Subject: Survey aircraft for our field crews

We map quarries, forest and farmland, mostly where there is no strip to land on. We need a twin-motor fixed-wing survey aircraft with parachute recovery, about 60 a year. It should be a middle-priced product: crews will use it hard, but we can't pay for the finest airframe.

It carries a downward-looking camera of up to 0.6 kg. Ours is 60 x 66 x 44 mm with a lens 44 mm across and 33 mm long, and has a standard 1/4-20 tripod socket. The camera must come out for calibration without disturbing the rest. We want an hour in the air at 18 m/s. Our chargers serve 22.2 V packs, and our hilly sites need 1,400 W of peak motor power in total.

Keep the span under 2.4 m and the take-off mass under 7.5 kg. Taken apart, no piece may be larger than 1.5 x 0.75 x 0.45 m, which is what our vans hold.

Launch is by our bungee, which ends in a ring of 3 mm wire and pulls 300 N. The parachute must open at up to 25 m/s, even with the main battery dead, and bring the aircraft down at 5 m/s or less. It lands on hard ground and should fly again that day, with camera and propellers whole. Between flights it stands in full summer sun, and the wings mustn't ripple.

We know you are a small airframe workshop without a laminating room, and that these numbers won't pay for steel moulds.

---

The hard part of this brief is the landing. Flying for an hour is routine; dropping on hard ground with a camera underneath and two propellers hanging off the wing is not. I budget 6.0 kg at take-off. Without laminating, the skins may come out heavy, so I size the recovery for 6.8 kg until one has been weighed.

**Wing, power and where the propellers go**

A span of 2.17 m with a chord of 326 mm at the root and about 260 mm near the tip gives some 0.62 m². At 6.8 kg and a lift coefficient of 1.2 it stalls near 12 m/s, which leaves room below 18 m/s.

With a lift-to-drag ratio of 10, drag is 6.7 N, or 120 W at 18 m/s. At 55% overall efficiency and with 15 W of electronics that is about 233 W. A 22.2 V, 16 Ah pack holds 355 Wh; 80% of it lasts 73 minutes. The pack weighs 1.9 kg, so it goes in the nose to balance the tail, and the camera sits under the wing.

Pusher motors would leave the wing's nose clean, but their discs would stand beside the lines that a parachute draws aft. I put tractor motors in nacelles on top of the wing, 572 mm apart. The 330 mm propellers then clear the fuselage by about 25 mm. Each motor takes 700 W at peak and gives 0.45 N m continuously; cruise asks for about 0.15 N m. It drives its propeller directly, so there is no reducer. Peak current is 1,400 / 22.2 = 63 A, or 66 A when the pack sags by a volt, through a 70 A plug and two 40 A controllers.

**Coming down on foam**

A 3 m² annular canopy with a drag coefficient of 2.2 lowers 6.8 kg at 4.1 m/s. That leaves 57 J. Three foam skids, crushing at about 2 kN together, absorb it in 29 mm, at 30 g. The belly stands 35 mm up, so 6 mm remains, and 3 mm under the launch hook.

An upright blade doesn't survive this. The hub is 193 mm above the ground and the blade is 165 mm long, so it stands 28 mm up, less than the stroke. Taller skids would have to cover roll as well: 5° about a skid's edge drops the hub another 21 mm. Folding blades would add hinges to a part that crews replace often. Instead I choose motors with an absolute encoder. On the recovery command the controllers brake, turn the blades level and hold them. Five degrees of error lowers a tip by only 14 mm. The price is that a newly fitted propeller must be laid along the wing and its angle stored.

The landing also sizes the wing joiner. A 1 kg wing at 30 g is 300 N, about 0.4 m out: 120 N m. A 20 x 16 mm carbon tube has a section modulus of 464 mm³, so it sees 260 MPa of about 570, or 290 if the aircraft weighs only 6.0 kg and stops at 34 g. Beyond its end at 450 mm, a 2 mm plywood web between carbon caps of 8 x 0.8 mm takes over.

**Getting the canopy out**

Springs pressing on the packed canopy would lose their force as it settles. So the pack lies in a plywood box that turns about the door's rear edge, and the door's keels rest on the box. Two springs, 26 N each when shut, lift box and door by 10°. That stands the door's front edge 60 mm into the wind, which rolls the door off. Its lanyard draws a pilot chute, and that pulls the bag up a ramp leaning 30° aft.

The latch carries about 30 N from the springs. With friction of 0.3 at both catch and guide the bolt needs about 18 N, against 30 N continuous from its servo on an 11 mm arm. A 7.4 V backup battery feeds latch and autopilot, so a dead main pack doesn't stop the opening.

Opening at 25 m/s pulls 1,410 N through four legs, by my estimate. They run to plywood frames rather than to the skin, and meet at a ground release rated 2,940 N. The nose, with the battery in it, pulls on its four M4 screws at that moment. Plywood knees carry the upper two screws' load in line with the root plates behind the joint.

**Skins without a laminating room**

Glass and epoxy would be lighter, but we can't lay it up. I form ABS sheet in hollow tools and trim it on the router: 1 mm for the fuselage, 0.7 for nacelles, 0.6 for the tailplane and 0.5 for the wings. Forming asks for open shapes, so the fuselage splits into left and right halves whose walls lean 1.5° at the parting. Bought glass strips back the long seams.

A 0.5 mm wing skin would ripple in the sun. Doubling it adds nearly 0.6 kg over both wings. Lining it with 3 mm of rigid foam adds about 125 g, and by my estimate lets it warm by 65 K before it buckles.

Frames, ribs and spars are laser-cut birch plywood, mostly 3 mm, with tabs that have 0.1 mm of play each side. They need no tools and locate each other. The control surfaces are cedar, routed from both sides. Servo covers, lock blocks and other small fittings are printed in ASA, and the horns, hook and motor plates are cut from aluminium.

**Controls and wiring**

The elevator has the largest hinge moment. At 25 m/s and a coefficient of 0.5 it is 0.5 x 383 Pa x 0.50 m x (0.038 m)² = 0.14 N m. Each slim servo holds 0.35 N m and peaks at 1.08, and every surface's linkage is one to one, so one type of servo serves all four drives and the latch. Steel pins turn in brass bushes. The bushes are bonded in as the skins close, so they aren't replaceable.

Motor power and signals cross each wing root in one keyed connector. Its socket floats on foam, so the wing's load stays on joiner and pegs. A loop of lead in the nacelle lets the controller slide out at the front once the motor is off.

**Assembly and service**

The parachute bay's frames go together first, then the root plates, the tail frames and the elevator servo, and the shells close from left and right. The nose is built separately and screwed on. Each wing is built on its lower skin and closed with the upper. In the field, one screw locks each wing. The camera's tray drops out of the belly with four M3 screws, and hangs on 0.2 m of lead until the camera is unplugged. On that tray the autopilot would come down too, so it stands on the deck above. The tray leaves an opening of 88 x 100 mm, through which a hand reaches the autopilot's plugs, the furthest 39 mm behind the edge. The skids are held by double-sided tape made for polypropylene, because a spent one that was bonded on couldn't be swapped in the field. Crews pull it off, rub the tape away and press on a spare, which comes with its tape. The nose skid's plywood seat needs varnish, so that the tape lets go of it; the model still has it bare. The battery lifts out under a hand-latched hatch.

**Check against the brief**

One change that this list asks for before release isn't in the model yet: the controllers' supply that outlasts the main battery, with its cut-off at the arming switch.

- Span: met, 2.17 m against 2.4 m.
- Van space: met. The fuselage with its bonded tailplane is 1.36 x 0.64 x 0.39 m; a wing with its propeller is about 1.0 x 0.44 x 0.33 m. Both are within 1.5 x 0.75 x 0.45 m.
- Mass: 6.0 kg budgeted, 6.8 kg feared; both are under 7.5 kg. To be weighed with a camera of 0.6 kg, as the model's is 0.3 kg.
- One hour at 18 m/s: 73 minutes by calculation, to be flown.
- 1,400 W at 22.2 V: met by the motors' rating, 2 x 700 W. The plug has only 4 A in hand, on a guessed sag, so its current and heat are to be measured at full throttle; above 70 A it needs a larger one.
- Camera: socket and size met. Removal met: the camera comes out on its own tray, with one lead to unplug, and the autopilot stays in the aircraft. The camera mount is to be drop-tested at 200 N, because the skids' 2 kN stops an aircraft of only 6.0 kg at 34 g.
- Launch: the hook's gap is nearly 5 mm, which takes the 3 mm wire, and opens aft, so the ring drops off by itself. The 300 N pull is to be tested.
- Descent: 4.1 m/s by calculation. Opening at 25 m/s is to be tested.
- Opening with the main battery dead: provided for by the backup, to be tested.
- Propellers whole after landing: expected with parked blades, to be tested. Missed if the main battery is dead, because the blades then stop anywhere and one may break. Before release both controllers need a supply that outlasts the main battery, to park and hold the blades. The arming switch must cut it, or the propellers stay live with the main battery unplugged; its weight has to be worked out.
- Flying again that day: how well the skids recover from a full crush is to be tested. A spent one can be swapped in the field. When the aircraft drifts sideways into the ground, a friction of 0.5 pushes each centre skid with 200 N, or 0.08 MPa of shear on its 25 cm² of tape. The nose skid, which carries 1.2 kN, gets 600 N, or 0.3 MPa on its 20 cm², less what the edges of its well take. That push also tips the skids, so the tape's hold is to be tested on all three.
- Summer sun: 65 K estimated, to be tested.
- Sixty a year: suits forming tools and cut sheet; no steel moulds.
- Price: not costed, so a middle price isn't shown; parts, tools and hours have to be added up before release. About a hundred plywood pieces make assembly the main labour.

design.py (build123d, millimetres) builds the pieces and their assembly, and ends with product, the parts list, where each made piece names the folder of its shop programs. Its other words: bodies: what moves as one, the first standing still; joins: how the copies of a body hold; joints: a tree, each at 0 in the pose drawn; holds_by: the pair that keeps a setting, or hand, or load; stops: copies that meet at the end of a range; loops: pins that close a linkage; springs: their two ends; cables: drawn only; order: each copy with the way it comes from, and how far; show: about six seconds of the product at work; in_place: wound, tied or threaded where it sits; yearly: how many are made in a year; spec: the ratings, loads, sizes and flows of such a product; turn: leaves its place by turning; drives: what moves each axis; tools: tool points with their payload; balances: it walks, flies, swims or balances. Part 1 of 5:

FILE: design.py
"""Twin-motor fixed-wing survey aircraft with parachute recovery. x runs to the left wing tip, y from the nose aft, z up from the belly, which stands on its skids."""
import math
from functools import cache
from itertools import accumulate

from build123d import *


# ---------------------------------------------------------------- sheets, gaps and fits
WALL = 1.0
WING_WALL, TAIL_WALL, NACELLE_WALL = {1: 0.5, -1: 0.5}, {1: 0.6, -1: 0.6}, 0.7  # upper and lower skins
CORE_T, CORE_X, CORE_NOSE, CORE_CLEAR = 3, (125, 985), 16, 13  # foam that lines the wing's skins, its ends and front edge, and its distance from the aileron's hinge line
EDGE = 1.0  # half the thickness of every trailing edge
BOND = 0.16  # glue line between a skin and what it lies on
PARTING = 0.09  # half the glue line between two shells
SEAM = 0.5  # open seam round covers and between modules
DRAFT = 0.026  # lean of a half shell's wall at its parting
PLY, THIN, SHEET, LINER = 3, 2, 1.5, 1  # birch plywood of frames, of light ribs and the main spar, of the rear spar and the ejector, and of the parachute bay's walls
PLAY = 0.1  # each side of a tab in its slot
RIM = 8  # width of a frame's ring
LAY = 0.18  # glue line under a joining strip, spar cap or bead
STRIP, BAND_W, DOUBLER = (24, 0.4), 32, (24, 1)  # glass and epoxy behind the long seams, the tail's joint and the bridle's holes
STRIPS = {"nose keel": (94, 300), "centre keel": (586, 973), "front spine": (417, 555), "rear spine": (903, 973)}
WING_STRIP, TAIL_BEAD, FIN_BEAD_Z = (6.5, 0.25), 4, (148, 335)  # depth and thickness of the strip behind the wing's leading edge; resin behind those of the tail

# ---------------------------------------------------------------- fuselage
HULL = [  # y, half width, belly, back, fullness
    (0, 3, 66, 72, 2), (2, 6.5, 63, 75, 2), (6, 11, 59, 79, 2), (16, 18, 52, 86, 2), (45, 39, 36, 104, 2.05), (90, 64, 19, 126, 2.15),
    (160, 84, 7, 147, 2.3), (260, 98, 1, 159, 2.5), (413, 107, 0, 165, 2.5), (580, 106, 3, 166, 2.5), (740, 96, 10, 157, 2.5),
    (900, 78, 22, 143, 2.5), (1000, 65, 34, 132, 2.5), (1110, 51, 50, 121, 2.5), (1200, 34, 59, 113, 2.5), (1272, 14, 62, 105, 2.5)]
CAP_Y, RING_Y = 90, 413  # seams behind the nose cap and the nose module
JOINT_Y = 990  # the rear shells are two lengths, bonded and filled
STERN_Y, STERN_Z = 1268, 103  # the tail cone is open behind and below these
HATCH_Y, HATCH_Z = (144, 385), 88  # front and back of the hatch, its lower edge
HATCH_RAMP, HATCH_RADII = 36, (110, 60)
DOOR_Y, DOOR_Z, DOOR_LENGTH, DOOR_SLOPE = 557, 155, 340, 3.2
DOOR_GAP, DOOR_DROP = (0.8, 1.6), 0.2  # at its front and back, and under its edges
PORT_Y, PORT_D = 470, 60  # camera port
PAYLOAD_COVER, PAYLOAD_SCREWS, DRIVER_HOLE = (60, 424, 584), [(x, y) for x in (-51, 51) for y in (434, 574)], 8  # half width and ends of the belly hatch
SKID_W, SKID_H = 20, 35
NOSE_SKID, SKID_SEAT, SKID_RAKE, SKID_BEVEL = (304, 402), 10, 25, 5  # its ends at its seat, which lies so far up inside the belly; the lean of its front
CENTRE_SKID, CENTRE_SKID_X, SKID_SPLAY = (636, 664, 752, 762), 30, 9  # ends of each of the pair and of its sole; they stand square to the belly
HOOK_Y, HOOK_T, HOOK_SCREWS, HOOK_Z, HOOK_FOOT = (146, 184), 3.04, (153, 177), 19, -3  # launch hook, where the belly has risen clear of the skids' stroke
CORD_HOLE = 4
EYELET, FRONT_TIE = (5, 4, 3, 8), (61, 141)  # barrel, bore, length and flange of the frames' eyelets; those of the joint frames
FRONT_CORD_X, FRONT_CORD_Y = 66, (407, 419)  # the front bridle legs are tied round the module joint, whose frames take their pull
REAR_TIE, EAR_X, FAIRLEAD = (94, 105), 103, (6, 4, 12)  # the rear legs are tied to ears of a frame, and leave through a short tube at the wing's trailing edge
BRIDLE_APEX = (0, 503, 542)  # where the taut legs meet, above the centre of mass
RISER_NOTCH, RISER_AT = 8, (-45, 326)  # open in the door's right edge, so that the riser slips out as the door lifts
KNOB_Y, KNOB_STEM = 292, 4
LATCH_Y, LATCH_TRAVEL, LATCH_Z, LEVER_D = 157, 8, 133, 2
SWITCH_AT, SWITCH_D = (170, 64), 12  # arming switch in the right side, a hand's length ahead of the propellers
PITOT_D, NOSE_FILL = 3, 11  # flush in the tip of the nose, which is filled so far
TAIL_COVER, TAIL_LUG_Y, TAIL_LUG = (26, 1010, 1174), (1018, 1166), (10, 26, 6)  # half width and ends of the belly cover; width, height and foot of its lugs
FIN = [  # z, leading edge, trailing edge, half thickness
    (98, 930, 1256, 26), (110, 950, 1284, 21), (122, 975, 1312, 15.5), (135, 1008, 1327, 12), (148, 1052, 1336, 10.5), (171, 1099, 1343, 9.5),
    (200, 1135, 1348, 9), (226, 1159, 1351, 8.5), (268, 1191, 1354, 7.5), (313, 1214, 1357, 6.5), (335, 1227, 1358, 5.5), (346, 1241, 1358, 4), (351, 1258, 1355, 2.4)]
RUDDER_Y, RUDDER_Z, RUDDER_THROW = 1296, (131, 324), 25

# ---------------------------------------------------------------- wing, from its leading edge and chord plane
WING_Y, WING_Z, INCIDENCE = 436, 114, 1
ROOT_X, ROOT_CHORD = 110, 326
WING_FOIL = (0.06, 0.038)  # half thickness and camber, as shares of the chord
WING_PLAN = ((ROOT_X, 0, ROOT_X, ROOT_CHORD), (1048, -7, 988, 252), 42, (32, 75))  # root and tip sections (x, y of both edges), reach of the tip, its corners
FAIRING = [(62, 8), (74, 5), (86, 2.6), (98, 1), (ROOT_X - SEAM, 0)]  # x, growth of the root section toward the fuselage
FLARE, FLARE_REACH = 0.9, 30  # slope and reach of the root fillet below and at both edges
AILERON_X, AILERON_Y, AILERON_Z, AILERON_THROW = (620, 940), 225, 3.6, 20
SHROUD = 4.6  # a skin ends so far ahead of a hinge line
END_GAP = 1  # at each end of a control surface: a bush's flange, and 0.5 of float for paint and cold
JOINER_AT, JOINER_D, JOINER_BORE, JOINER_X = (85, 11.5), 20, 16, 450  # a landing at 30 g bends it with 122 N m, or 265 MPa of the 570 that it bears
SLEEVE_D, SLEEVE_BORE, SLEEVE_L, BEDDING = 22, 20.2, 343, (56, 14)  # length and height of the resin between a sleeve and the spar
LOCK_AT, PEG_AT, PEG_D, LOCK_X = (125, 12), (250, 7), 8, 94  # two root pegs; a screw from above passes through a groove in the first
LOCK_HOLE, LOCK_OFFSET = 6.5, 4.1  # the screw stands so far behind its peg
PLUG_AT, PLUG_SIZE, PLUG_FLOAT, SOCKET_FLANGE = (208, 9), (26, 9), 0.8, 7  # wing connector; its socket floats on a foam pad
LEAD_HOLE_Y, LEAD_HOLE = 124, 18  # under the nacelle
MOTOR_X, MOTOR_Z = 286, 43
NACELLE = [  # y, half width, bottom, top, fullness
    (-58, 28, 15, 71, 2), (-49, 35, 8, 78, 2), (-40, 39.5, 3, 82, 2), (-20, 44.5, -3, 87, 2), (10, 46, -6, 88, 2), (45, 43, -6, 82, 2),
    (80, 36, -3, 73, 2), (120, 25, 1, 59, 2), (160, 11, 3, 40, 2), (186, 2.5, 5, 23, 2)]
MOUTH_Y = -49
VENTS, VENT_D = [(39, 47), (77, 49), (115, 46)], 11
PROP_D, PROP_Y, HUB_T, SHAFT_D = 330, -69, 13, 8
BLADE = [  # radius, chord, thickness, angle
    (0, 24, 18, 0), (10, 23, 16, 8), (24, 21, 9.5, 23), (40, 25, 6.4, 27), (62, 27, 5, 24), (88, 26, 4, 20), (115, 22.5, 3.2, 16), (140, 17.5, 2.6, 13), (157, 12, 2.2, 12), (PROP_D / 2, 6, 2, 11)]
BLADE_CAMBER = 0.04
PROP_POSE = (34, 21)
PROP_PARK = 90  # from upright: the controllers hold the blades level, above the wing's underside, from before the door opens until after the landing
CONE_D, CONE_L, CONE_R, CONE_BAR = 16, 26, 36.4, 19.5
CONE_LOCK = 4  # a set screw so far from its base locks each cone nut; its nylon tip spares the motor's thread

# ---------------------------------------------------------------- tailplane, from its chord plane
TAIL_Z = 82
TAIL_FOIL = (0.043, 0)
TAIL_PLAN = ((6, 1086, 6, 1320), (298, 1163, 292, 1320), 22, (26, 28))
ELEVATOR_X, ELEVATOR_Y, ELEVATOR_POSE, ELEVATOR_THROW, ELEVATOR_CUT = (16, 270), 1282, 12, 25, 14
TAIL_SHROUD = 3.8
TAIL_TUBES = [(1196, 8, 205), (1254, 4, 70)]  # y, diameter, half length

# ---------------------------------------------------------------- servo bays
COVER_SIZE, COVER_T, COVER_SCREWS = (51, 54), 1.5, (19.5, 23.5)
SERVO_FRAME = (56.9, 57.9, 5)
SERVO_SIZE, SERVO_OFFSET, SERVO_RISE = (30, 10, 32), 7.5, 14  # case; its spline from the middle; its top from the middle of the bay
AILERON_BAY = (731, 143.5)  # x, y
RUDDER_BAY = (1214.5, 178, 8.7)  # y, z, and the cover's face from the middle of the fin
SERVO_LUG, SERVO_HOLES, SERVO_PILOT = (7, 2), 18.5, 1.6  # lugs below the case's top and their thickness; holes from its middle
ARM_TOP, ARM_T, ARM_SHORT, ARM_LONG = 4.5, 2, 11, 16
BALL_D, BALL_Z, BALL_H, SOCKET_L, ROD_SHORT = 4.8, 3, 5, 15, 17  # a rod is so much shorter than its link
HORN_T, HORN_TAB, HORN_FLOOR = 1.9, (6, 18), 1.5
PIN_D, PIN_L, PIN_DEPTH = 2, 16, 12  # hinge pins
BUSH, JOINER_BUSH, FLANGE_T = (2.05, 3, 5), (4.03, 6, 8), 0.5  # bore, seat, flange
TORQUE_ROD, ROD_FLAT = (4, 100, 35), (15, 0.5)  # diameter, length, depth in each elevator; length and depth of its flat
ELEVATOR_SERVO, ELEVATOR_HORN_T, ROD_SLEEVE = (6, 1140), 6.35, (4, 2.1, 100)  # x of the case's top, y; a tube keeps the long pushrod from buckling

# ---------------------------------------------------------------- frames and bays, by their front or lower faces
LATCH_FRAME_Y, BAY_Y, BAY_FRAME_Y, FIN_FRAME_Y = 140, (593, 899), 758, (1183, 1243)
CAP_SCREWS = [(-40, 52), (40, 52), (0, 110)]
JOINT_SCREWS, JOINT_BLOCK = [(-63, 45), (63, 45), (-72, 128), (72, 128)], 16  # the upper two pull on a block each side of the joint
KNEE_TAB, KNEE_RIM, KNEE_FILLET, CRADLE_HORN = (42, 52), 10, 6, (60, 76, 58)  # a knee's tab in the cradle, the depth of its foot and of the resin beside it; where the cradle's ends rise, and how high
SKID_PLATE_W, BEARER_TABS = 24, ((14, 26), (22, 34))
TEE_M3, TEE_M4 = (3, 4, 12, 5), (4, 5.5, 15, 6)  # thread, barrel, flange and the barrel's length of stock tee nuts
DECK_Z, DECK_TABS, TRAY_X, DECK_X, DECK_OPENING = 30, (30, 46), (48, 60), 58, (44, 424, 524)
PAYLOAD_RIB_X = 41
RAIL_X, RAIL_Z, RAIL_TAB, CRADLE_Y, CRADLE_LAP, BATTERY_STOP = 22, 18, (21, 26), 245, 16, (344, 356)
SILL_W, SILL_TAB = 12, (96, 101)
FORMER_Y, TONGUE_Z = (182, 250, 322), (150, 155.5)
BATTERY, BATTERY_Y, STRAP_Y, STRAP = (76, 195, 65), 148, (195, 295), (20, 1.5)
BOARD, BOARD_Y, BOARD_HOLES, BATTERY_LEADS, SPACER_H = (112, 60, 1.6), 379, (52, 24), (7, 4.4), 6
BOARD_PLUGS = {"battery": (0, -24.5), "left": (40, 0), "right": (-40, 0), "switch": (-51, -6),
               "avionics": (-32, 26), "backup": (51, -13), "ailerons": (8, 26), "latch": (28, 26), "tail": (40, 26)}
BATTERY_PLUG, BATTERY_PLUG_Y, BACKUP, BACKUP_AT = (24, 34, 13), 324, (17, 45, 12), (51, 312)
ROOT_PLATE_X, ROOT_PLATE_Z, ROOT_TABS = 80, (99, 134), ((106, 130), (102, 114))
AUTOPILOT, AUTOPILOT_Y, PAD, PADS_AT = (84, 44, 14), 549, (12, 3), (33, 14)
CAMERA, CAMERA_Y, LENS, DAMPER, DAMPERS_AT = (60, 66, 44), 442, (44, 33), (10, 15), [(x, y) for x in (-36, 36) for y in (443, 493)]
BRACKET_T, BRACKET_W, BRACKET_H, CAMERA_SCREW_H = 1.52, 40, 34, 22
CAMERA_SCREW_L, TRIPOD_SOCKET = 6, 5.5  # ISO 1222: the screw stands 4.5 out of its bracket, and a socket is 5.5 deep at least
PORT_Z, PORT_WALL, GLASS_T = 1, 1.4, 2
RADIO, RECEIVER, RADIOS_AT = (50, 28, 12), (36, 20, 9), (462, 114)
GNSS, GNSS_Y, GNSS_PAD, AIRSPEED, AIRSPEED_Z = (44, 14), 1052, (24, 32), (20, 8, 16), 22
BAY_X, FLOOR_X, FLOOR_Z, WALL_Z, WALL_TABS, KEELSON_TAB = 40, 12, 58, 75, ((80, 92), (104, 119)), (38, 50)
EJECTOR_Y, EJECTOR_Z, EJECTOR_HINGE, EJECTOR_SWING = (606, 852), 78, (896.5, 136), 10  # it turns about the door's rear edge
RAMP_LEAN = 30  # the ejector's rear board leans aft
EJECTOR_ARM_X, EJECTOR_TABS, EJECTOR_TOE, EJECTOR_PIN, EYE_D = 13, (650, 820), (588, 68), (3, 35), 8.4
SPRING_Y, SPRING_D, SPRING_WIRE, SPRING_FREE, SPRING_COILS = (690, 730), 22, 1.3, 75, 7
KEEL_X, KEEL_DROP, LIP_Z, LANYARD_Y = 20, 5, 136, 620  # the keels' tongues lie under the rear frame's lips
DOOR_HEEL = 2.5  # the door rolls about a line so far ahead of its rear edge, which comes down on the ejector's eyes
DOOR_ROLL, DOOR_LIFT, PACK_LIFT, BRIDLE_SWING = 77, 300, 150, 65  # how far each goes as the parachute is drawn out
HINGE_X, HINGE_TAB, HINGE_NOTCH, DOOR_LAP_Z = 9.5, (106, 118), (18, 128), 157
PILOT_CHUTE, PILOT_CHUTE_Y = (36, 140, 10), 795  # folded between the door's keels
FLAKES_Y, FLAKE_LANES, FLAKE_RISE, BRIDLE_RUNS, LANYARD_RUNS = (620, 714), (-13.5, 4.5, 13.5, -4.5), 2, 15, 5  # its two lines lie to and fro ahead of it
LATCH_SERVO, BOLT_Z, BOLT_X, BOLT_W, BOLT_TRAVEL, GUIDE_X = (-61, 130), 141, (-11, 26), 6, 10, (-3, 27)
RELEASE_Y, RELEASE = 588, (12, 32, 4, 18)  # diameters and lengths of its body and pin
SERVO_PLATE_X, STERN_PLATE_X, STERN_H, TAIL_TAB = 13, 8, 14, (76, 88)
FIN_POST_Y = 1285
SPAR_Y, SPAR_END, REAR_SPAR_Y, SPAR_NOTCH, REAR_LAP_Z, RIB_RIM = 100, 1010, 191, 8, 7, 4.5
SPAR_CAP = (8, 0.8)
RIBS = {"root": (ROOT_X + SEAM, PLY), "inner nacelle": (264, THIN), "outer nacelle": (306, THIN), "sleeve": (450, THIN),  # inner face and thickness
        "inner hinge": (AILERON_X[0] - PLY, PLY), "inner servo": (700, THIN), "outer servo": (760, THIN), "outer hinge": (AILERON_X[1], PLY)}
CORES = ("front", "rear")
LAPPED_RIBS = [name for name in RIBS if name != "root" and "servo" not in name]  # those that cross the rear spar
TAIL_RIBS, TAIL_SPAR_Y = {"root": (62, THIN), "middle": (198, THIN), "tip": (ELEVATOR_X[1], PLY)}, 1270
PEG_L, PEG_STUD, GROOVE = 33, (5, 11), (5, 3.6)
LOCK_BLOCK, LOCK_NUT_Z, LOCK_SCREW_L = (22, 18, 9, 14), 10.5, 20  # across, along, below and above the peg; the nut's seat above it
FIREWALL_Y, MOUNT_T, MOUNT_R, MOTOR_PCD, CHEEK_X, CHEEK_TAB, CHEEK_END = -5.3, 2.28, 29.5, 25, 19, (44, 54), 92
ESC_Y, ESC_Z, SHELF_X, SHELF_TONGUE, BRIDGE_Y = 18, 38, 17, 12, 84
AIR_HOLES, AIR_HOLE = (11, 22), 11
MOTOR_D, MOTOR_L, ESC, ESC_PLUG = 50, 46, (26, 48, 10), (16, 12, 8)

STAND = Pos(0, 0, SKID_H)
WING = Pos(0, WING_Y, WING_Z) * Rot(-INCIDENCE, 0, 0)
DOOR = Pos(0, DOOR_Y, DOOR_Z) * Rot(-DOOR_SLOPE, 0, 0)
RAMP = Pos(0, EJECTOR_Y[1], EJECTOR_Z + SHEET) * Rot(-RAMP_LEAN, 0, 0)
SIDES = (1, -1)  # left, right
BIG = 400
UP, DOWN = (Align.CENTER, Align.CENTER, Align.MIN), (Align.CENTER, Align.CENTER, Align.MAX)


# ================================================================ curves and sections
def read(rows, s):
    """The row at s, on smooth curves through the rows that never overshoot them."""
    rates = [[(v - u) / (b[0] - a[0]) for u, v in zip(a, b)] for a, b in zip(rows, rows[1:])]
    slopes = [rates[0], *([2 * p * q / (p + q) if p * q > 0 else 0 for p, q in zip(a, b)] for a, b in zip(rates, rates[1:])), rates[-1]]
    k = max(0, min(len(rows) - 2, sum(r[0] <= s for r in rows) - 1))
    h = rows[k + 1][0] - rows[k][0]
    t = (s - rows[k][0]) / h
    return [(1 + 2 * t) * (1 - t) ** 2 * a + t * (1 - t) ** 2 * h * p + t * t * (3 - 2 * t) * b + t * t * (t - 1) * h * q
            for a, b, p, q in zip(rows[k], rows[k + 1], slopes[k], slopes[k + 1])]


def stations(rows, a, b, count):
    """Places from a to b at even steps along the outline."""
    fine = [read(rows, a + (b - a) * k / 150) for k in range(151)]
    run = [0, *accumulate(math.hypot(v[0] - u[0], max(abs(q - p) for p, q in zip(u[1:4], v[1:4]))) for u, v in zip(fine, fine[1:]))]
    return [read([(s, r[0]) for s, r in zip(run, fine)], run[-1] * k / count)[1] for k in range(count + 1)]


def spline(points, tangents=None):
    return Edge.make_spline([Vector(p) for p in points], tangents, parameters=list(range(len(points))), scale=False)


def closed(*runs):
    """An outline through runs of points: each run a spline, with straight lines between them."""
    gaps = [Edge.make_line(a[-1], b[0]) for a, b in zip(runs, runs[1:] + runs[:1]) if (Vector(a[-1]) - Vector(b[0])).length > 1e-6]
    return Wire([spline(r) for r in runs if len(r) > 1] + gaps)


def rect(u0, u1, v0, v1, r=0, play=0):
    (u0, u1), (v0, v1) = sorted((u0, u1)), sorted((v0, v1))
    face = Face.make_rect(u1 - u0 + 2 * play, v1 - v0 + 2 * play, Plane(((u0 + u1) / 2, (v0 + v1) / 2, 0)))
    return face.fillet_2d(r, face.vertices()) if r else face


def disc(u, v, d):
    return Face(Wire.make_circle(d / 2, Plane((u, v, 0))))


def block(x0, x1, y0, y1, z0, z1):
    return Solid.make_box(abs(x1 - x0), abs(y1 - y0), abs(z1 - z0), Plane((min(x0, x1), min(y0, y1), min(z0, z1))))


def rod(d, start, way, length):
    return Solid.make_cylinder(d / 2, length, Plane(start, z_dir=way))


def in_wing(y, z):
    """y and z in the aircraft of a point of the wing."""
    return tuple((WING * Pos(0, y, z)).position)[1:]


def door_z(y):
    return DOOR_Z - (y - DOOR_Y) * math.tan(math.radians(DOOR_SLOPE))


def girth(rows, y, wall=0.0):
    """Half width, bottom, top and fullness at y, inside a wall."""
    (_, w, z0, z1, n), a, b = read(rows, y), read(rows, y - 0.5), read(rows, y + 0.5)
    slant = [math.hypot(1, q - p) for p, q in zip(a, b)]
    return w - wall * slant[1], z0 + wall * slant[2], z1 - wall * slant[3], n


def oval(w, z0, z1, n):
    """A fuselage or nacelle section, both halves leaning in from their parting."""
    h, edges = (z1 - z0) / 2, []
    lean = min(DRAFT * w, 0.2 * h)
    for side in SIDES:
        turns = [(math.sin(k * math.pi / 12), math.cos(k * math.pi / 12)) for k in range(13)]
        spots = [(c / (r := (abs(c) ** n + abs(s) ** n) ** (1 / n)), s / r) for c, s in turns]
        ways = [Vector(way * side * w, -lean).normalized() * (w * math.pi / 12) for way in (1, -1)]
        edges.append(spline([(side * w * c, z0 + h + (h - lean * c) * s) for c, s in spots], ways))
    return Wire(edges)


def hull_x(y, z, wall=0.0):
    """The fuselage's half width at y and z."""
    w, z0, z1, n = girth(HULL, y, wall)
    return w * (1 - abs((2 * z - z0 - z1) / (z1 - z0)) ** n) ** (1 / n)


def hull_top(x, y, wall=0.0):
    w, z0, z1, n = girth(HULL, y, wall)
    return (z0 + z1) / 2 + ((z1 - z0) / 2 - DRAFT * abs(x)) * (1 - abs(x / w) ** n) ** (1 / n)


def hull_foot(x, y, wall=0.0):
    return sum(girth(HULL, y, wall)[1:3]) - hull_top(x, y, wall)


def pod(rows, y0, y1, count, wall=0.0):
    return Solid.make_loft([Plane.XZ.offset(-y) * oval(*girth(rows, y, wall)) for y in stations(rows, y0, y1, count)])


def naca(u):
    return 10 * (0.2969 * math.sqrt(u) - 0.126 * u - 0.3516 * u * u + 0.2843 * u ** 3 - 0.1036 * u ** 4)


def full(u):
    """The fin's section, which is fuller aft than the wing's."""
    return naca(u) if u < 0.3 else 1 - ((u - 0.3) / 0.7) ** 2.2


def foil(chord, thick, camber, side, wall=0.0, shape=naca):
    """One side of an aerofoil as (distance, height), inside a wall."""
    arch = lambda u: (0.8 * u - u * u) / 0.16 if u < 0.4 else (0.2 + 0.8 * u - u * u) / 0.36
    high = lambda u: thick * shape(u) + side * camber * arch(u) + EDGE * math.sqrt(u)
    points = [(wall, 0)]
    for k in range(1, 19):
        u = (1 - math.cos(k * math.pi / 36)) * (1 - 1.5 * (wall > 0) / chord)
        slope = math.atan2(high(u) - high(u - 1e-4), chord * 1e-4)
        points.append((max(chord * u + wall * math.sin(slope), wall + 0.8 * chord * u), max(high(u) - wall * math.cos(slope), 0.3 - max(wall - WALL, 0))))
    return points


def panel_section(edges, shares, wall, fullness=1.0):
    """Upper and lower points of a wing's or tailplane's section between its edges (x0, y0, x1, y1)."""
    x0, y0, x1, y1 = edges
    chord, least = y1 - y0, EDGE - wall
    return [[Vector(x0 + (x1 - x0) * s / chord, y0 + s, side * (fullness * h + (1 - fullness) * least * math.sqrt(s / chord * (h > 0))))
             for s, h in foil(chord, shares[0] * chord, shares[1] * chord, side, wall)] for side in SIDES]


def panel_points(plan, shares, x, wall=0.0):
    """Upper and lower (y, z) of a panel at x."""
    root, tip = (panel_section(edges, shares, wall) for edges in plan[:2])
    return [[tuple(a + (b - a) * ((x - a.X) / (b.X - a.X)))[1:] for a, b in zip(p, q)] for p, q in zip(root, tip)]


def inner_points(plan, shares, x, walls, gap):
    """Upper and lower (y, z) of a panel at x, a gap inside its skins."""
    return [panel_points(plan, shares, x, walls[side] + gap)[side < 0] for side in SIDES]


def wing_z(x, y, side, wall=0.0):
    return read(panel_points(WING_PLAN, WING_FOIL, x, wall)[side < 0], y)[1]


def tail_z(x, y, wall=0.0):
    return read(panel_points(TAIL_PLAN, TAIL_FOIL, x, wall)[0], y)[1]


@cache
def panel(plan, shares, x, wall=0.0):
    """A straight-tapered panel from x to its rounded tip."""
    _, (x0, y0, x1, y1), reach, (front, back) = plan
    turns = [(math.sin(a), math.cos(a)) for a in (math.radians(86) * k / 9 for k in range(10))]
    edge = lambda y, s: (x0 + (x1 - x0) * (y - y0) / (y1 - y0) + reach * s - wall * s ** 4, y)
    tip = [panel_section((*edge(y0 + front * (1 - f), s), *edge(y1 - back * (1 - f), s)), shares, wall, f) for s, f in turns]
    root = [[(x, *p) for p in side] for side in panel_points(plan, shares, x, wall)]
    sections = [closed(upper, lower[::-1]) for upper, lower in (root, *tip)]
    return Solid.make_loft(sections[:2], True).fuse(Solid.make_loft(sections[1:]))


def fin_points(z, wall=0.0):
    """One side of the fin at z, as (y, half thickness)."""
    (_, y0, y1, thick), a, b = read(FIN, z), read(FIN, z - 0.5), read(FIN, z + 0.5)
    y0, y1 = y0 + wall * (math.hypot(1, b[1] - a[1]) - 1), y1 - wall * (math.hypot(1, b[2] - a[2]) - 1)
    return [(y0 + s, h) for s, h in foil(y1 - y0, thick, 0, 1, wall, full)]


def fin_x(y, z, wall=0.0):
    return read(fin_points(z, wall), y)[1]


@cache
def fin(wall=0.0):
    heights = stations(FIN, FIN[0][0] - wall, FIN[-1][0] - wall, 30)
    sides = [[[(side * h, y, z) for y, h in fin_points(z, wall)] for side in SIDES] for z in heights]
    return Solid.make_loft([closed(left, right[::-1]) for left, right in sides])


def fairing_section(x, wall, bevel=0.0):
    sides = []
    for side in SIDES:
        points = [Vector(x, s, side * h) for s, h in foil(ROOT_CHORD, *(ROOT_CHORD * v for v in WING_FOIL), side)]
        normals = [Vector(0, -1, 0), *((b - a).cross(Vector(-side, 0, 0)).normalized() for a, b in zip(points, [*points[2:], points[-1]]))]
        flares = [FLARE * (max(1 - p.Z / 24, 0) * (1 - 0.6 * p.Y / ROOT_CHORD) if side > 0 else 1) for p in points]
        fade = math.exp((x - FAIRING[-1][0]) / FLARE_REACH)
        sides.append([p + n * (read(FAIRING, x)[1] + k * FLARE_REACH * (1 - fade) - wall * math.hypot(1, k * fade) - bevel * (1 - k / FLARE)) for p, n, k in zip(points, normals, flares)])
    upper, lower = sides
    tail = (upper[-1] + lower[-1]) / 2 + Vector(0, (upper[-1] - lower[-1]).length / 2.4, 0)
    return Wire([spline(upper), Edge.make_three_point_arc(upper[-1], tail, lower[-1]), spline(lower[::-1])])


@cache
def fairing(wall=0.0):
    """The shoulder that carries the wing's root section into the fuselage."""
    sections = [fairing_section(x - 2.2 * wall, wall) for x, _ in FAIRING]
    body = Solid.make_loft(sections)
    return WING * (body.fuse(Solid.make_loft([sections[-1], fairing_section(FAIRING[-1][0] - wall, wall, wall)])) if wall else body)


@cache
def hull(part, wall=0.0):
    """One length of the fuselage, running a little past its seams."""
    y0, y1, count = {"cap": (1.2 * wall, CAP_Y + 4, 18), "front": (CAP_Y - 30, RING_Y + 35, 16), "centre": (RING_Y - 35, JOINT_Y + 30, 18),
                     "tail": (JOINT_Y - 30, HULL[-1][0] - wall, 12)}[part]
    return pod(HULL, y0, y1, count, wall)


@cache
def nacelle(wall=0.0):
    return pod(NACELLE, NACELLE[0][0] + wall, NACELLE[-1][0] - 3 * wall, 20, wall)


def hatch_outline(gap=0.0):
    """The hatch seen from the side."""
    ramp, top = math.tan(math.radians(HATCH_RAMP)), girth(HULL, HATCH_Y[0])[2]
    knee, high, y1, z0 = HATCH_Y[0] + (top - HATCH_Z) / ramp + gap * math.tan(math.radians(HATCH_RAMP / 2)), 200, HATCH_Y[1] - gap, HATCH_Z + gap
    with BuildSketch() as outline:
        Polygon((knee - (high - z0) / ramp, high), (knee, z0), (y1, z0), (y1, high), align=None)
        for y, radius in zip((knee, y1), HATCH_RADII):
            fillet(outline.vertices().sort_by_distance((y, z0))[0], radius - gap)
    return outline.face()


def saddle_outline():
    """The wing's nose and back under a nacelle, seen from the side: the larger of its sections at both flanks."""
    def point(level, k):
        y, z = panel_points(WING_PLAN, WING_FOIL, MOTOR_X)[level][k]
        w, z0, z1, _ = girth(NACELLE, min(y, NACELLE[-1][0]))
        flank = w * math.sqrt(max(1 - ((2 * z - z0 - z1) / (z1 - z0)) ** 2, 0.02))
        inner, outer = (panel_points(WING_PLAN, WING_FOIL, MOTOR_X - side * flank, -PLAY / 2)[level][k] for side in SIDES)
        return (outer if k < 8 else inner)[0], inner[1]
    points = [point(1, k) for k in range(5, 0, -1)] + [point(0, k) for k in range(15)]
    return Face(closed(points, [(points[-1][0], -20)], [(points[0][0], -20)]))


def across(face, x0=-BIG, x1=BIG):
    """A side view drawn out along x."""
    return Solid.extrude(Plane.YZ.offset(x0) * face, (x1 - x0, 0, 0))


def root_openings():
    """Holes of the root fairing for joiner, pegs and connector, seen from the side."""
    y, z = in_wing(*PLUG_AT)
    return [disc(*in_wing(*JOINER_AT), SLEEVE_D + 0.3), *(disc(*in_wing(*at), PEG_D + 1) for at in (LOCK_AT, PEG_AT)),
            rect(y - PLUG_SIZE[0] / 2, y + PLUG_SIZE[0] / 2, z - PLUG_SIZE[1] / 2, z + PLUG_SIZE[1] / 2, 3.5, 3.5)]


def cover_opening(u, v):
    return rect(u - COVER_SIZE[0] / 2, u + COVER_SIZE[0] / 2, v - COVER_SIZE[1] / 2, v + COVER_SIZE[1] / 2, 3.5, SEAM)


def aileron_bay_opening():
    return cover_opening(0, 0).moved(Pos(*AILERON_BAY) * Rot(0, 0, 90))


def door_outline():
    """The opening for the parachute door, seen from the side."""
    return rect(-DOOR_GAP[0], DOOR_LENGTH + DOOR_GAP[1], -DOOR_DROP, 30).moved(Pos(DOOR_Y, DOOR_Z) * Rot(0, 0, -DOOR_SLOPE))


def payload_outline(gap=0.0):
    """The belly hatch, seen from below."""
    return rect(-PAYLOAD_COVER[0], *PAYLOAD_COVER, 4 + gap, gap)


def hook_slit():
    """Seen from below."""
    return rect(*middle(0, HOOK_T + 0.8), HOOK_Y[0] - 2, HOOK_Y[1] + 2, 1.8)


def skid_well():
    """Seen from below: the nose skid slides in it as it gives."""
    return rect(*middle(0, SKID_W), *NOSE_SKID, 1.8, 0.6)


def rear_leg(side=1):
    """On the line that a taut rear bridle leg takes from the lip of its eyelet, at the inner end of its fairlead."""
    lip = Vector(side * REAR_TIE[0], BAY_FRAME_Y - 2, REAR_TIE[1] + 1)
    return Plane(lip, z_dir=Vector(BRIDLE_APEX) - lip).offset(8)


def lock_y():
    return in_wing(*LOCK_AT)[0] + LOCK_OFFSET


def tail_root_outline():
    """What the fuselage takes from a tailplane half, seen from above."""
    ys = [TAIL_PLAN[0][1] - 10 + 19.6 * k for k in range(11)]
    return Face(closed([(girth(HULL, y)[0] + SEAM, y) for y in ys], [(girth(HULL, ys[-1])[0] + SEAM, ELEVATOR_Y)], [(-5, ELEVATOR_Y)], [(-5, ys[0])]))


def on_side(part, side):
    return part if side > 0 else part.mirror(Plane.YZ)


# ================================================================ skins
def make_nose_cap():
    with BuildPart() as cap:
        add(hull("cap"))
        add(hull("cap", WALL), mode=Mode.SUBTRACT)
        add(block(-BIG, BIG, -1, CAP_Y - SEAM / 2, -BIG, BIG), mode=Mode.INTERSECT)
        add(rod(PITOT_D + 0.1, (0, -1, sum(HULL[0][2:4]) / 2), (0, 1, 0), 6), mode=Mode.SUBTRACT)
    return cap.part


def make_nose_filling():
    """Backs the thin tip and holds the pitot tube.."""
    with BuildPart() as filling:
        add(hull("cap", WALL + PLAY))
        add(block(-BIG, BIG, 0, NOSE_FILL, -BIG, BIG), mode=Mode.INTERSECT)
        add(rod(PITOT_D + PLAY, (0, -1, sum(HULL[0][2:4]) / 2), (0, 1, 0), 2 * NOSE_FILL), mode=Mode.SUBTRACT)
    return filling.part


def switch_seat():
    """On the right side of the nose, z pointing out."""
    y, z = SWITCH_AT
    return Plane((-hull_x(y, z) - 0.05, y, z), z_dir=(-2, hull_x(y - 1, z) - hull_x(y + 1, z), hull_x(y, z - 1) - hull_x(y, z + 1)))


@cache
def make_nose_shell(side=1):
    if side < 0:
        with BuildPart() as shell:
            mirror(make_nose_shell(), Plane.YZ)
            with BuildSketch(switch_seat()):
                Circle(SWITCH_D / 2 + PLAY)
            extrude(amount=5, both=True, mode=Mode.SUBTRACT)
        return shell.part
    with BuildPart() as shell:
        add(hull("front"))
        add(block(PARTING, BIG, CAP_Y + SEAM / 2, RING_Y - SEAM / 2, -BIG, BIG), mode=Mode.INTERSECT)
        add(hull("front", WALL), mode=Mode.SUBTRACT)
        add(across(hatch_outline()), mode=Mode.SUBTRACT)
        add(rod(CORD_HOLE, (FRONT_CORD_X, FRONT_CORD_Y[0], 140), (0, 0, 1), 30), mode=Mode.SUBTRACT)
        extrude([hook_slit(), skid_well()], DECK_Z, both=True, mode=Mode.SUBTRACT)
    return shell.part


def mirrored(part, plane=Plane.YZ):
    with BuildPart() as other:
        mirror(part, plane)
    return other.part


def lever_slot():
    return rect(-LEVER_D / 2, LEVER_D / 2, LATCH_Y - LEVER_D / 2, LATCH_Y + LATCH_TRAVEL + LEVER_D / 2, 1.3, 0.4)


def make_hatch():
    with BuildPart() as hatch:
        add(hull("front"))
        add(across(hatch_outline(SEAM)), mode=Mode.INTERSECT)
        add(hull("front", WALL), mode=Mode.SUBTRACT)
        with BuildSketch(Plane.XY.offset(LATCH_Z)):
            add(lever_slot())
            add(disc(0, KNOB_Y, KNOB_STEM + 0.2))
        extrude(amount=40, mode=Mode.SUBTRACT)
    return hatch.part


@cache
def make_centre_shell(side=1):
    if side < 0:
        return mirrored(make_centre_shell())
    with BuildPart() as shell:
        add(hull("centre"))
        add(fairing())
        add(block(PARTING, BIG, RING_Y + SEAM / 2, JOINT_Y - PARTING, -BIG, BIG), mode=Mode.INTERSECT)
        add(hull("centre", WALL), mode=Mode.SUBTRACT)
        add(fairing(WALL), mode=Mode.SUBTRACT)
        add(across(door_outline()), mode=Mode.SUBTRACT)
        add([across(face, 76, BIG) for face in root_openings()], mode=Mode.SUBTRACT)
        add(Solid.make_cylinder((FAIRLEAD[0] + PLAY) / 2, 2 * FAIRLEAD[2], rear_leg()), mode=Mode.SUBTRACT)
        add([rod(CORD_HOLE, (FRONT_CORD_X, FRONT_CORD_Y[1], 140), (0, 0, 1), 30), rod(LOCK_HOLE, (LOCK_X, lock_y(), 139), (0, 0, 1), 30)], mode=Mode.SUBTRACT)
        extrude(payload_outline(SEAM), DECK_Z, both=True, mode=Mode.SUBTRACT)
    return shell.part


def make_payload_cover():
    """Comes off with the camera."""
    with BuildPart() as cover:
        add(hull("centre"))
        extrude(payload_outline(), DECK_Z, both=True, mode=Mode.INTERSECT)
        add(hull("centre", WALL), mode=Mode.SUBTRACT)
        with BuildSketch():
            add([disc(0, PORT_Y, PORT_D), *(disc(*at, DRIVER_HOLE) for at in PAYLOAD_SCREWS)])
        extrude(amount=DECK_Z, both=True, mode=Mode.SUBTRACT)
    return cover.part


def make_door():
    with BuildPart() as door:
        add(DOOR.inverse() * hull("centre"))
        add(block(-BIG, BIG, 0, DOOR_LENGTH, 0, BIG), mode=Mode.INTERSECT)
        add(DOOR.inverse() * hull("centre", WALL), mode=Mode.SUBTRACT)
        with Locations(RISER_AT):
            Cylinder(RISER_NOTCH / 2, 40, mode=Mode.SUBTRACT)
    return door.part


def tail_cuts(side):
    """Rudder opening, open stern, holes for the tailplane's tubes, and the servo bay on the right, seen from the side."""
    cuts = [rect(RUDDER_Y - SHROUD, 1400, *RUDDER_Z), rect(STERN_Y, 1400, 40, STERN_Z), *(disc(y, TAIL_Z, d + 0.2) for y, d, _ in TAIL_TUBES)]
    return cuts + [cover_opening(*RUDDER_BAY[:2])] * (side < 0)


def tail_cover_outline(gap=0.0):
    """Seen from below."""
    return rect(-TAIL_COVER[0], *TAIL_COVER, 4 + gap, gap)


def belly(y):
    """On the outside of the belly at y, z pointing in."""
    return Pos(0, y, girth(HULL, y)[1]) * Rot(math.degrees(math.atan2(girth(HULL, y + 5)[1] - girth(HULL, y - 5)[1], 10)), 0, 0)


def make_tail_cover():
    """Gives access to the elevator's servo, and carries the satellite receiver.."""
    with BuildPart() as cover:
        add(hull("tail"))
        extrude(tail_cover_outline(), TAIL_Z, mode=Mode.INTERSECT)
        add(hull("tail", WALL), mode=Mode.SUBTRACT)
        add([belly(y) * rod(2.6, (0, 0, -2), (0, 0, 1), 5) for y in TAIL_LUG_Y], mode=Mode.SUBTRACT)
    return cover.part


@cache
def tail_shell():
    with BuildPart() as shell:
        add(hull("tail"))
        add(fin())
        add(block(PARTING, BIG, JOINT_Y + PARTING, 1400, -BIG, BIG), mode=Mode.INTERSECT)
        add(hull("tail", WALL), mode=Mode.SUBTRACT)
        add(fin(WALL), mode=Mode.SUBTRACT)
        add(fin(0.4 * WALL) & block(-BIG, BIG, FIN_FRAME_Y[0] + 10, 1400, 100, 120) & hull("tail", 0.4 * WALL), mode=Mode.SUBTRACT)  # the sheet thins in the fin's crease
        extrude(tail_cover_outline(SEAM), TAIL_Z, mode=Mode.SUBTRACT)
    return shell.part


def make_tail_shell(side=1):
    with BuildPart() as shell:
        add(on_side(tail_shell(), side))
        add([across(face) for face in tail_cuts(side)], mode=Mode.SUBTRACT)
    return shell.part


def wing_cuts(level):
    """Aileron opening, and the hole for the motor's leads above or the servo bay below."""
    return [rect(*AILERON_X, AILERON_Y - SHROUD, BIG), disc(MOTOR_X, LEAD_HOLE_Y, LEAD_HOLE) if level > 0 else aileron_bay_opening()]


@cache
def make_wing_skin(level, side=1):
    if side < 0:
        return mirrored(make_wing_skin(level))
    with BuildPart() as skin:
        add(panel(WING_PLAN, WING_FOIL, ROOT_X))
        add(block(0, 3 * BIG, -BIG, BIG, level * PARTING, level * BIG), mode=Mode.INTERSECT)
        add(panel(WING_PLAN, WING_FOIL, ROOT_X - 5, WING_WALL[level]), mode=Mode.SUBTRACT)
        with BuildSketch():
            add(wing_cuts(level))
        extrude(amount=50, both=True, mode=Mode.SUBTRACT)
    return skin.part


def tailplane_cuts():
    return [rect(-5, ELEVATOR_X[1], ELEVATOR_Y - TAIL_SHROUD, 1400), tail_root_outline()]


@cache
def make_tailplane_skin(side=1):
    """The upper skin of one half is the lower skin of the other."""
    if side < 0:
        return mirrored(make_tailplane_skin())
    with BuildPart() as skin:
        add(panel(TAIL_PLAN, TAIL_FOIL, TAIL_PLAN[0][0]))
        add(block(0, BIG, 1000, 1400, PARTING, BIG), mode=Mode.INTERSECT)
        add(panel(TAIL_PLAN, TAIL_FOIL, 0, TAIL_WALL[1]), mode=Mode.SUBTRACT)
        with BuildSketch():
            add(tailplane_cuts())
        extrude(amount=50, both=True, mode=Mode.SUBTRACT)
    return skin.part


@cache
def make_nacelle_shell(side=1):
    if side < 0:
        return mirrored(make_nacelle_shell())
    with BuildPart() as shell:
        add(nacelle())
        add(block(PARTING, BIG, MOUTH_Y, BIG, -BIG, BIG), mode=Mode.INTERSECT)
        add(nacelle(NACELLE_WALL), mode=Mode.SUBTRACT)
        with BuildSketch(Plane.YZ):
            add(saddle_outline())
            with Locations(*VENTS):
                Circle(VENT_D / 2)
        extrude(amount=60, both=True, mode=Mode.SUBTRACT)
    return shell.part


# ================================================================ what backs the seams
def lining(part, room, thick=STRIP[1]):
    """A layer just inside the fuselage's skin."""
    with BuildPart() as layer:
        add(hull(part, WALL + LAY))
        add(room, mode=Mode.INTERSECT)
        add(hull(part, WALL + LAY + thick), mode=Mode.SUBTRACT)
    return layer.part


def make_joining_strip(name):
    """Both half shells lap on it, and it holds their edges in line."""
    levels = (-1, DECK_Z + 20) if "keel" in name else (WING_Z, BIG)
    with BuildPart() as strip:
        add(lining("front" if "nose" in name else "centre", block(*middle(0, STRIP[0]), *STRIPS[name], *levels)))
        if "nose" in name:
            extrude(hook_slit(), DECK_Z, mode=Mode.SUBTRACT)
    return strip.part


@cache
def make_skid_strip(side=1):
    """Backs the skin over a centre skid."""
    if side < 0:
        return mirrored(make_skid_strip())
    return lining("centre", block(*middle(CENTRE_SKID_X, STRIP[0]), BAY_Y[0] + 1, BAY_FRAME_Y - 1, -1, DECK_Z))


def make_joining_band():
    """Round the tail's joint frame; centre and tail shells each lap on half of it."""
    return lining("centre", block(-BIG, BIG, *middle(JOINT_Y, BAND_W), -1, BIG))


@cache
def make_cord_doubler(side=1):
    """Takes the pull of a front bridle leg on its hole in the skin."""
    if side < 0:
        return mirrored(make_cord_doubler())
    with BuildPart() as doubler:
        add(lining("centre", block(*middle(FRONT_CORD_X, DOUBLER[0]), *span(RING_Y + PLY + PLAY, DOUBLER[0]), WING_Z, BIG), DOUBLER[1]))
        add(rod(CORD_HOLE, (FRONT_CORD_X, FRONT_CORD_Y[1], WING_Z), (0, 0, 1), 50), mode=Mode.SUBTRACT)
    return doubler.part


def leading_edge(plan, shares, walls, ends, depth, gap=LAY):
    """The room just behind a leading edge, which both skins close on while their tools hold them in line."""
    noses = []
    for x in ends:
        upper, lower = inner_points(plan, shares, x, walls, gap)
        noses.append(Plane.YZ.offset(x) * (Face(closed(upper, lower[:0:-1] + upper[:1])) & rect(*middle(upper[0][0], 2 * depth), -BIG, BIG)).faces()[0])
    return loft(noses, ruled=True, mode=Mode.PRIVATE)


@cache
def make_wing_strip(side=1):
    if side < 0:
        return mirrored(make_wing_strip())
    (depth, thick), x0, x1 = WING_STRIP, sum(RIBS["root"]), WING_PLAN[1][0]
    with BuildPart() as strip:
        add(leading_edge(WING_PLAN, WING_FOIL, WING_WALL, (x0, x1), depth))
        add(leading_edge(WING_PLAN, WING_FOIL, WING_WALL, (x0 - 1, x1 + 1), depth + 1, LAY + thick), mode=Mode.SUBTRACT)
    return strip.part

def core_outline(level, part):
    """A sheet of the foam ahead of or behind the spar cap, seen from above. The rear ones leave the aileron, its hinge pins, the servo bay and the leads' grommet free."""
    if part == "front":
        return rect(*CORE_X, CORE_NOSE, cap_y()[0] - PLAY)
    x0, x1 = RIBS["inner hinge"][0], sum(RIBS["outer hinge"])
    with BuildSketch(mode=Mode.PRIVATE) as outline:
        add(rect(*CORE_X, cap_y()[1] + PLAY, BIG))
        add(rect(x0, x1, AILERON_Y - CORE_CLEAR, BIG, play=PLAY), mode=Mode.SUBTRACT)
        if level > 0:
            add(disc(MOTOR_X, LEAD_HOLE_Y, LEAD_HOLE + 8), mode=Mode.SUBTRACT)
        else:
            add([rect(RIBS["inner servo"][0], sum(RIBS["outer servo"]), *middle(AILERON_BAY[1], SERVO_FRAME[0] + 2), play=PLAY),
                 rect(x0 - PIN_L - 6, x1 + PIN_L + 6, *middle(AILERON_Y, 6))], mode=Mode.SUBTRACT)
    return outline.face()


def core_points(x, level, depth=0.0):
    """The bonded face of the upper or lower foam at x, or a depth under it, as (y, z) from behind the nose to where the trailing edge closes in."""
    points = [Vector(p) for p in inner_points(WING_PLAN, WING_FOIL, x, WING_WALL, LAY)[level < 0]]
    inward = [(c - a).cross(Vector(0, 0, level)).normalized() for a, c in zip(points, points[2:])]
    return [tuple(p + n * depth)[:2] for p, n in zip(points[1:], inward)][1:]


def core_section(x, level):
    """Both foams are sanded to a wedge, and meet ahead of the trailing edge."""
    upper, lower = (tuple(Vector(a) + (Vector(b) - Vector(a)) * 0.8)[:2] for *_, a, b in inner_points(WING_PLAN, WING_FOIL, x, WING_WALL, LAY))
    edge, mean = (upper, lower)[level < 0], (upper[1] + lower[1]) / 2
    return Plane.YZ.offset(x) * closed(core_points(x, level), [edge], [(edge[0], mean + level * PARTING)], core_points(x, level, CORE_T)[::-1])


@cache
def make_wing_core(level, part, side=1):
    """Flat foam sheet, cut with a knife and bonded into a skin in its tool. Sun on the skin, which caps and spars hold back, loads it with 0.15 MPa a kelvin;
    lined, a panel between the spars bears 10 MPa, or 65 K, before it buckles."""
    if side < 0:
        return mirrored(make_wing_core(level, part))
    outline = core_outline(level, part)
    with BuildPart() as core:
        add(Solid.make_loft([core_section(x, level) for x in (CORE_X[0] - 1, CORE_X[1] + 1)], True))
        extrude(outline, 50, both=True, mode=Mode.INTERSECT)
    return core.part


def make_tailplane_bead():
    with BuildPart() as bead:
        add(leading_edge(TAIL_PLAN, TAIL_FOIL, TAIL_WALL, (TAIL_RIBS["root"][0] - 6, TAIL_PLAN[1][0]), TAIL_BEAD))
    return bead.part


def make_fin_bead():
    noses = []
    for z in stations(FIN, *FIN_BEAD_Z, 14):
        (tip, _), _, *flank = fin_points(z, WALL + LAY)[:4]
        left, right = ([(side * h, y, z) for y, h in flank] for side in SIDES)
        nose = Edge.make_three_point_arc(right[0], (0, tip + 0.8, z), left[0])
        noses.append(Wire([nose, *Wire.make_polygon([*left, *right[::-1]], False).edges()]))
    with BuildPart() as bead:
        add(Solid.make_loft(noses))
    return bead.part


# ================================================================ propellers
def blade_section(x, hand):
    """An oval at the hub, a cambered aerofoil from the third row of BLADE outward."""
    _, chord, thick, angle = read(BLADE, abs(x))
    way, turns = math.copysign(1, x * hand), [math.radians(10 + 20 * k) for k in range(9)]
    blade = min(abs(x) / BLADE[2][0], 1)
    high = lambda side, a: side * thick / 2 * math.sin(a) * (1 + 0.55 * blade * way * side * math.cos(a)) + blade * BLADE_CAMBER * chord * (math.sin(a) ** 2 - 0.5)
    sides = [[(0, side * chord / 2 * math.cos(a), high(side, a)) for a in turns] for side in SIDES]
    return Pos(x, 0, HUB_T / 2) * Rot(way * angle, 0, 0) * closed(*sides)


def make_propeller(hand=1):
    """Two blades along x; z is the way it pulls, and hand 1 turns anticlockwise about it."""
    radii = stations(BLADE, 0, PROP_D / 2, 18)
    with BuildPart() as propeller:
        add(Solid.make_loft([blade_section(x, hand) for x in [-r for r in radii[:0:-1]] + radii]))
        Box(2 * PROP_D, PROP_D, HUB_T, align=UP, mode=Mode.INTERSECT)
        Hole((SHAFT_D + PLAY) / 2)
    return propeller.part


def make_cone_nut():
    """Clamps the propeller on the knurled face of the motor's M8 adapter, over a spring washer; the cross hole takes a tommy bar."""
    with BuildPart() as nut:
        with BuildSketch(Plane.XZ):
            with BuildLine():
                Polyline((0, CONE_L), (0, 0), (CONE_D / 2, 0), (CONE_D / 2, 6))
                RadiusArc((CONE_D / 2, 6), (2, CONE_L), -CONE_R)
                Line((2, CONE_L), (0, CONE_L))
            make_face()
        revolve(axis=Axis.Z)
        add([rod(SHAFT_D, (0, 0, 0), (0, 0, 1), 12), rod(6.8, (0, 0, 0), (0, 0, 1), 15), rod(2.5, (-CONE_D, 0, CONE_BAR), (1, 0, 0), 2 * CONE_D),
             rod(3, (0, 0, CONE_LOCK), (1, 0, 0), CONE_D)], mode=Mode.SUBTRACT)
    return nut.part


# ================================================================ control surfaces
def hinged_section(upper, lower, hinge, place):
    """A control surface's section: both sides from the hinge line aft, and a nose of arcs about that line."""
    at = lambda radius, angle: place(hinge[0] - radius * math.sin(math.radians(angle)), hinge[1] + radius * math.cos(math.radians(angle)))
    top, bottom = upper[0][1] - hinge[1], hinge[1] - lower[0][1]
    if abs(top - bottom) < 1e-6:
        nose = [Edge.make_three_point_arc(at(top, 0), at(top, 90), at(top, 180))]
    else:
        nose = [Edge.make_three_point_arc(at(top, 0), at(top, 35), at(top, 70)), Edge.make_line(at(top, 70), at(bottom, 110)),
                Edge.make_three_point_arc(at(bottom, 110), at(bottom, 145), at(bottom, 180))]
    return Wire([*nose, spline([place(*p) for p in lower]), Edge.make_line(place(*lower[-1]), place(*upper[-1])), spline([place(*p) for p in upper[::-1]])])


def behind(points, y):
    return [tuple(read(points, y + (points[-1][0] - y) * k / 4)) for k in range(5)]


def horn_slot(plane):
    """The pocket for a horn's tab; the plane is the horn's own."""
    with BuildPart() as pocket:
        with BuildSketch(Plane(plane.from_local_coords((sum(HORN_TAB) / 2, HORN_FLOOR, HORN_T / 2)), plane.x_dir, plane.y_dir)):
            SlotCenterToCenter(HORN_TAB[1] - HORN_TAB[0], HORN_T + 2 * PLAY)
        extrude(amount=12)
    return pocket.part


def aileron_horn(side):
    x = AILERON_BAY[0] + SERVO_RISE + ARM_TOP
    return Plane((x if side > 0 else HORN_T - x, AILERON_Y, AILERON_Z), (0, 1, 0), (-1, 0, 0))


def rudder_horn():
    return Plane((0, RUDDER_Y, RUDDER_BAY[1] + SERVO_RISE + ARM_TOP - HORN_T), (0, 1, 0), (0, 0, 1))


def aileron_blank():
    sections = []
    for x in (AILERON_X[0] + END_GAP, AILERON_X[1] - END_GAP):
        upper, lower = (behind(points, AILERON_Y) for points in panel_points(WING_PLAN, WING_FOIL, x))
        sections.append(hinged_section(upper, lower, (AILERON_Y, AILERON_Z), lambda y, z: (x, y, z)))
    return Solid.make_loft(sections, True)


def pin_holes(a, b):
    """Where each hinge pin enters a surface whose hinge runs from a to b, and its way in."""
    way = (Vector(b) - Vector(a)).normalized()
    return [(Vector(a) + way * END_GAP, way), (Vector(b) - way * END_GAP, -way)]


def aileron_pins(side=1):
    return pin_holes(*((side * x, AILERON_Y, AILERON_Z) for x in AILERON_X))


def rudder_pins():
    return pin_holes(*((0, RUDDER_Y, z) for z in RUDDER_Z))


def elevator_pins():
    return pin_holes(*((x, 0, 0) for x in ELEVATOR_X))


@cache
def make_aileron(side=1):
    if side < 0:
        return mirrored(make_aileron())
    with BuildPart() as aileron:
        add(aileron_blank())
        add(horn_slot(aileron_horn(1)), mode=Mode.SUBTRACT)
        add([rod(PIN_D + PLAY, at, way, PIN_DEPTH + 1) for at, way in aileron_pins()], mode=Mode.SUBTRACT)
    return aileron.part


def elevator_blank():
    """One half, about its hinge line; turned over, it is the other."""
    sections, x0 = [], ELEVATOR_X[0] + END_GAP
    for x in (x0, ELEVATOR_X[1] - END_GAP):
        upper = [(y - ELEVATOR_Y, z) for y, z in behind(panel_points(TAIL_PLAN, TAIL_FOIL, x)[0], ELEVATOR_Y)]
        sections.append(hinged_section(upper, [(y, -z) for y, z in upper], (0, 0), lambda y, z: (x, y, z)))
    with BuildPart() as blank:
        add(Solid.make_loft(sections, True))
        with BuildSketch():
            Polygon((x0 - 1, 3), (x0 + ELEVATOR_CUT + 1, upper[-1][0] + 2), (x0 - 1, upper[-1][0] + 2), align=None)
        extrude(amount=10, both=True, mode=Mode.SUBTRACT)
    return blank.part


def make_elevator():
    inner, outer = elevator_pins()
    with BuildPart() as elevator:
        add(elevator_blank())
        add([rod(TORQUE_ROD[0] + PLAY, *inner, TORQUE_ROD[2]), rod(PIN_D + PLAY, *outer, PIN_DEPTH + 1)], mode=Mode.SUBTRACT)
    return elevator.part


def rudder_blank():
    sections = []
    for z in stations(FIN, RUDDER_Z[0] + END_GAP, RUDDER_Z[1] - END_GAP, 12):
        side = behind(fin_points(z), RUDDER_Y)
        sections.append(hinged_section(side, [(y, -h) for y, h in side], (RUDDER_Y, 0), lambda y, h: (h, y, z)))
    return Solid.make_loft(sections)


def make_rudder():
    with BuildPart() as rudder:
        add(rudder_blank())
        add(horn_slot(rudder_horn()), mode=Mode.SUBTRACT)
        add([rod(PIN_D + PLAY, at, way, PIN_DEPTH + 1) for at, way in rudder_pins()], mode=Mode.SUBTRACT)
    return rudder.part


def make_horn():
    """About the hinge line: x aft, y out of the surface.."""
    with BuildPart() as horn:
        with BuildSketch() as outline:
            Polygon((HORN_TAB[0], HORN_FLOOR), (HORN_TAB[1], HORN_FLOOR), (HORN_TAB[1], 8), (2, ARM_LONG + 5), (-5, ARM_LONG + 1), (HORN_TAB[0] - 4, 8.5), (HORN_TAB[0], 8.5), align=None)
            fillet(outline.vertices().sort_by(Axis.Y)[-2:], 3)
            add(disc(0, ARM_LONG, 2.2), mode=Mode.SUBTRACT)
        extrude(amount=HORN_T)
    return horn.part
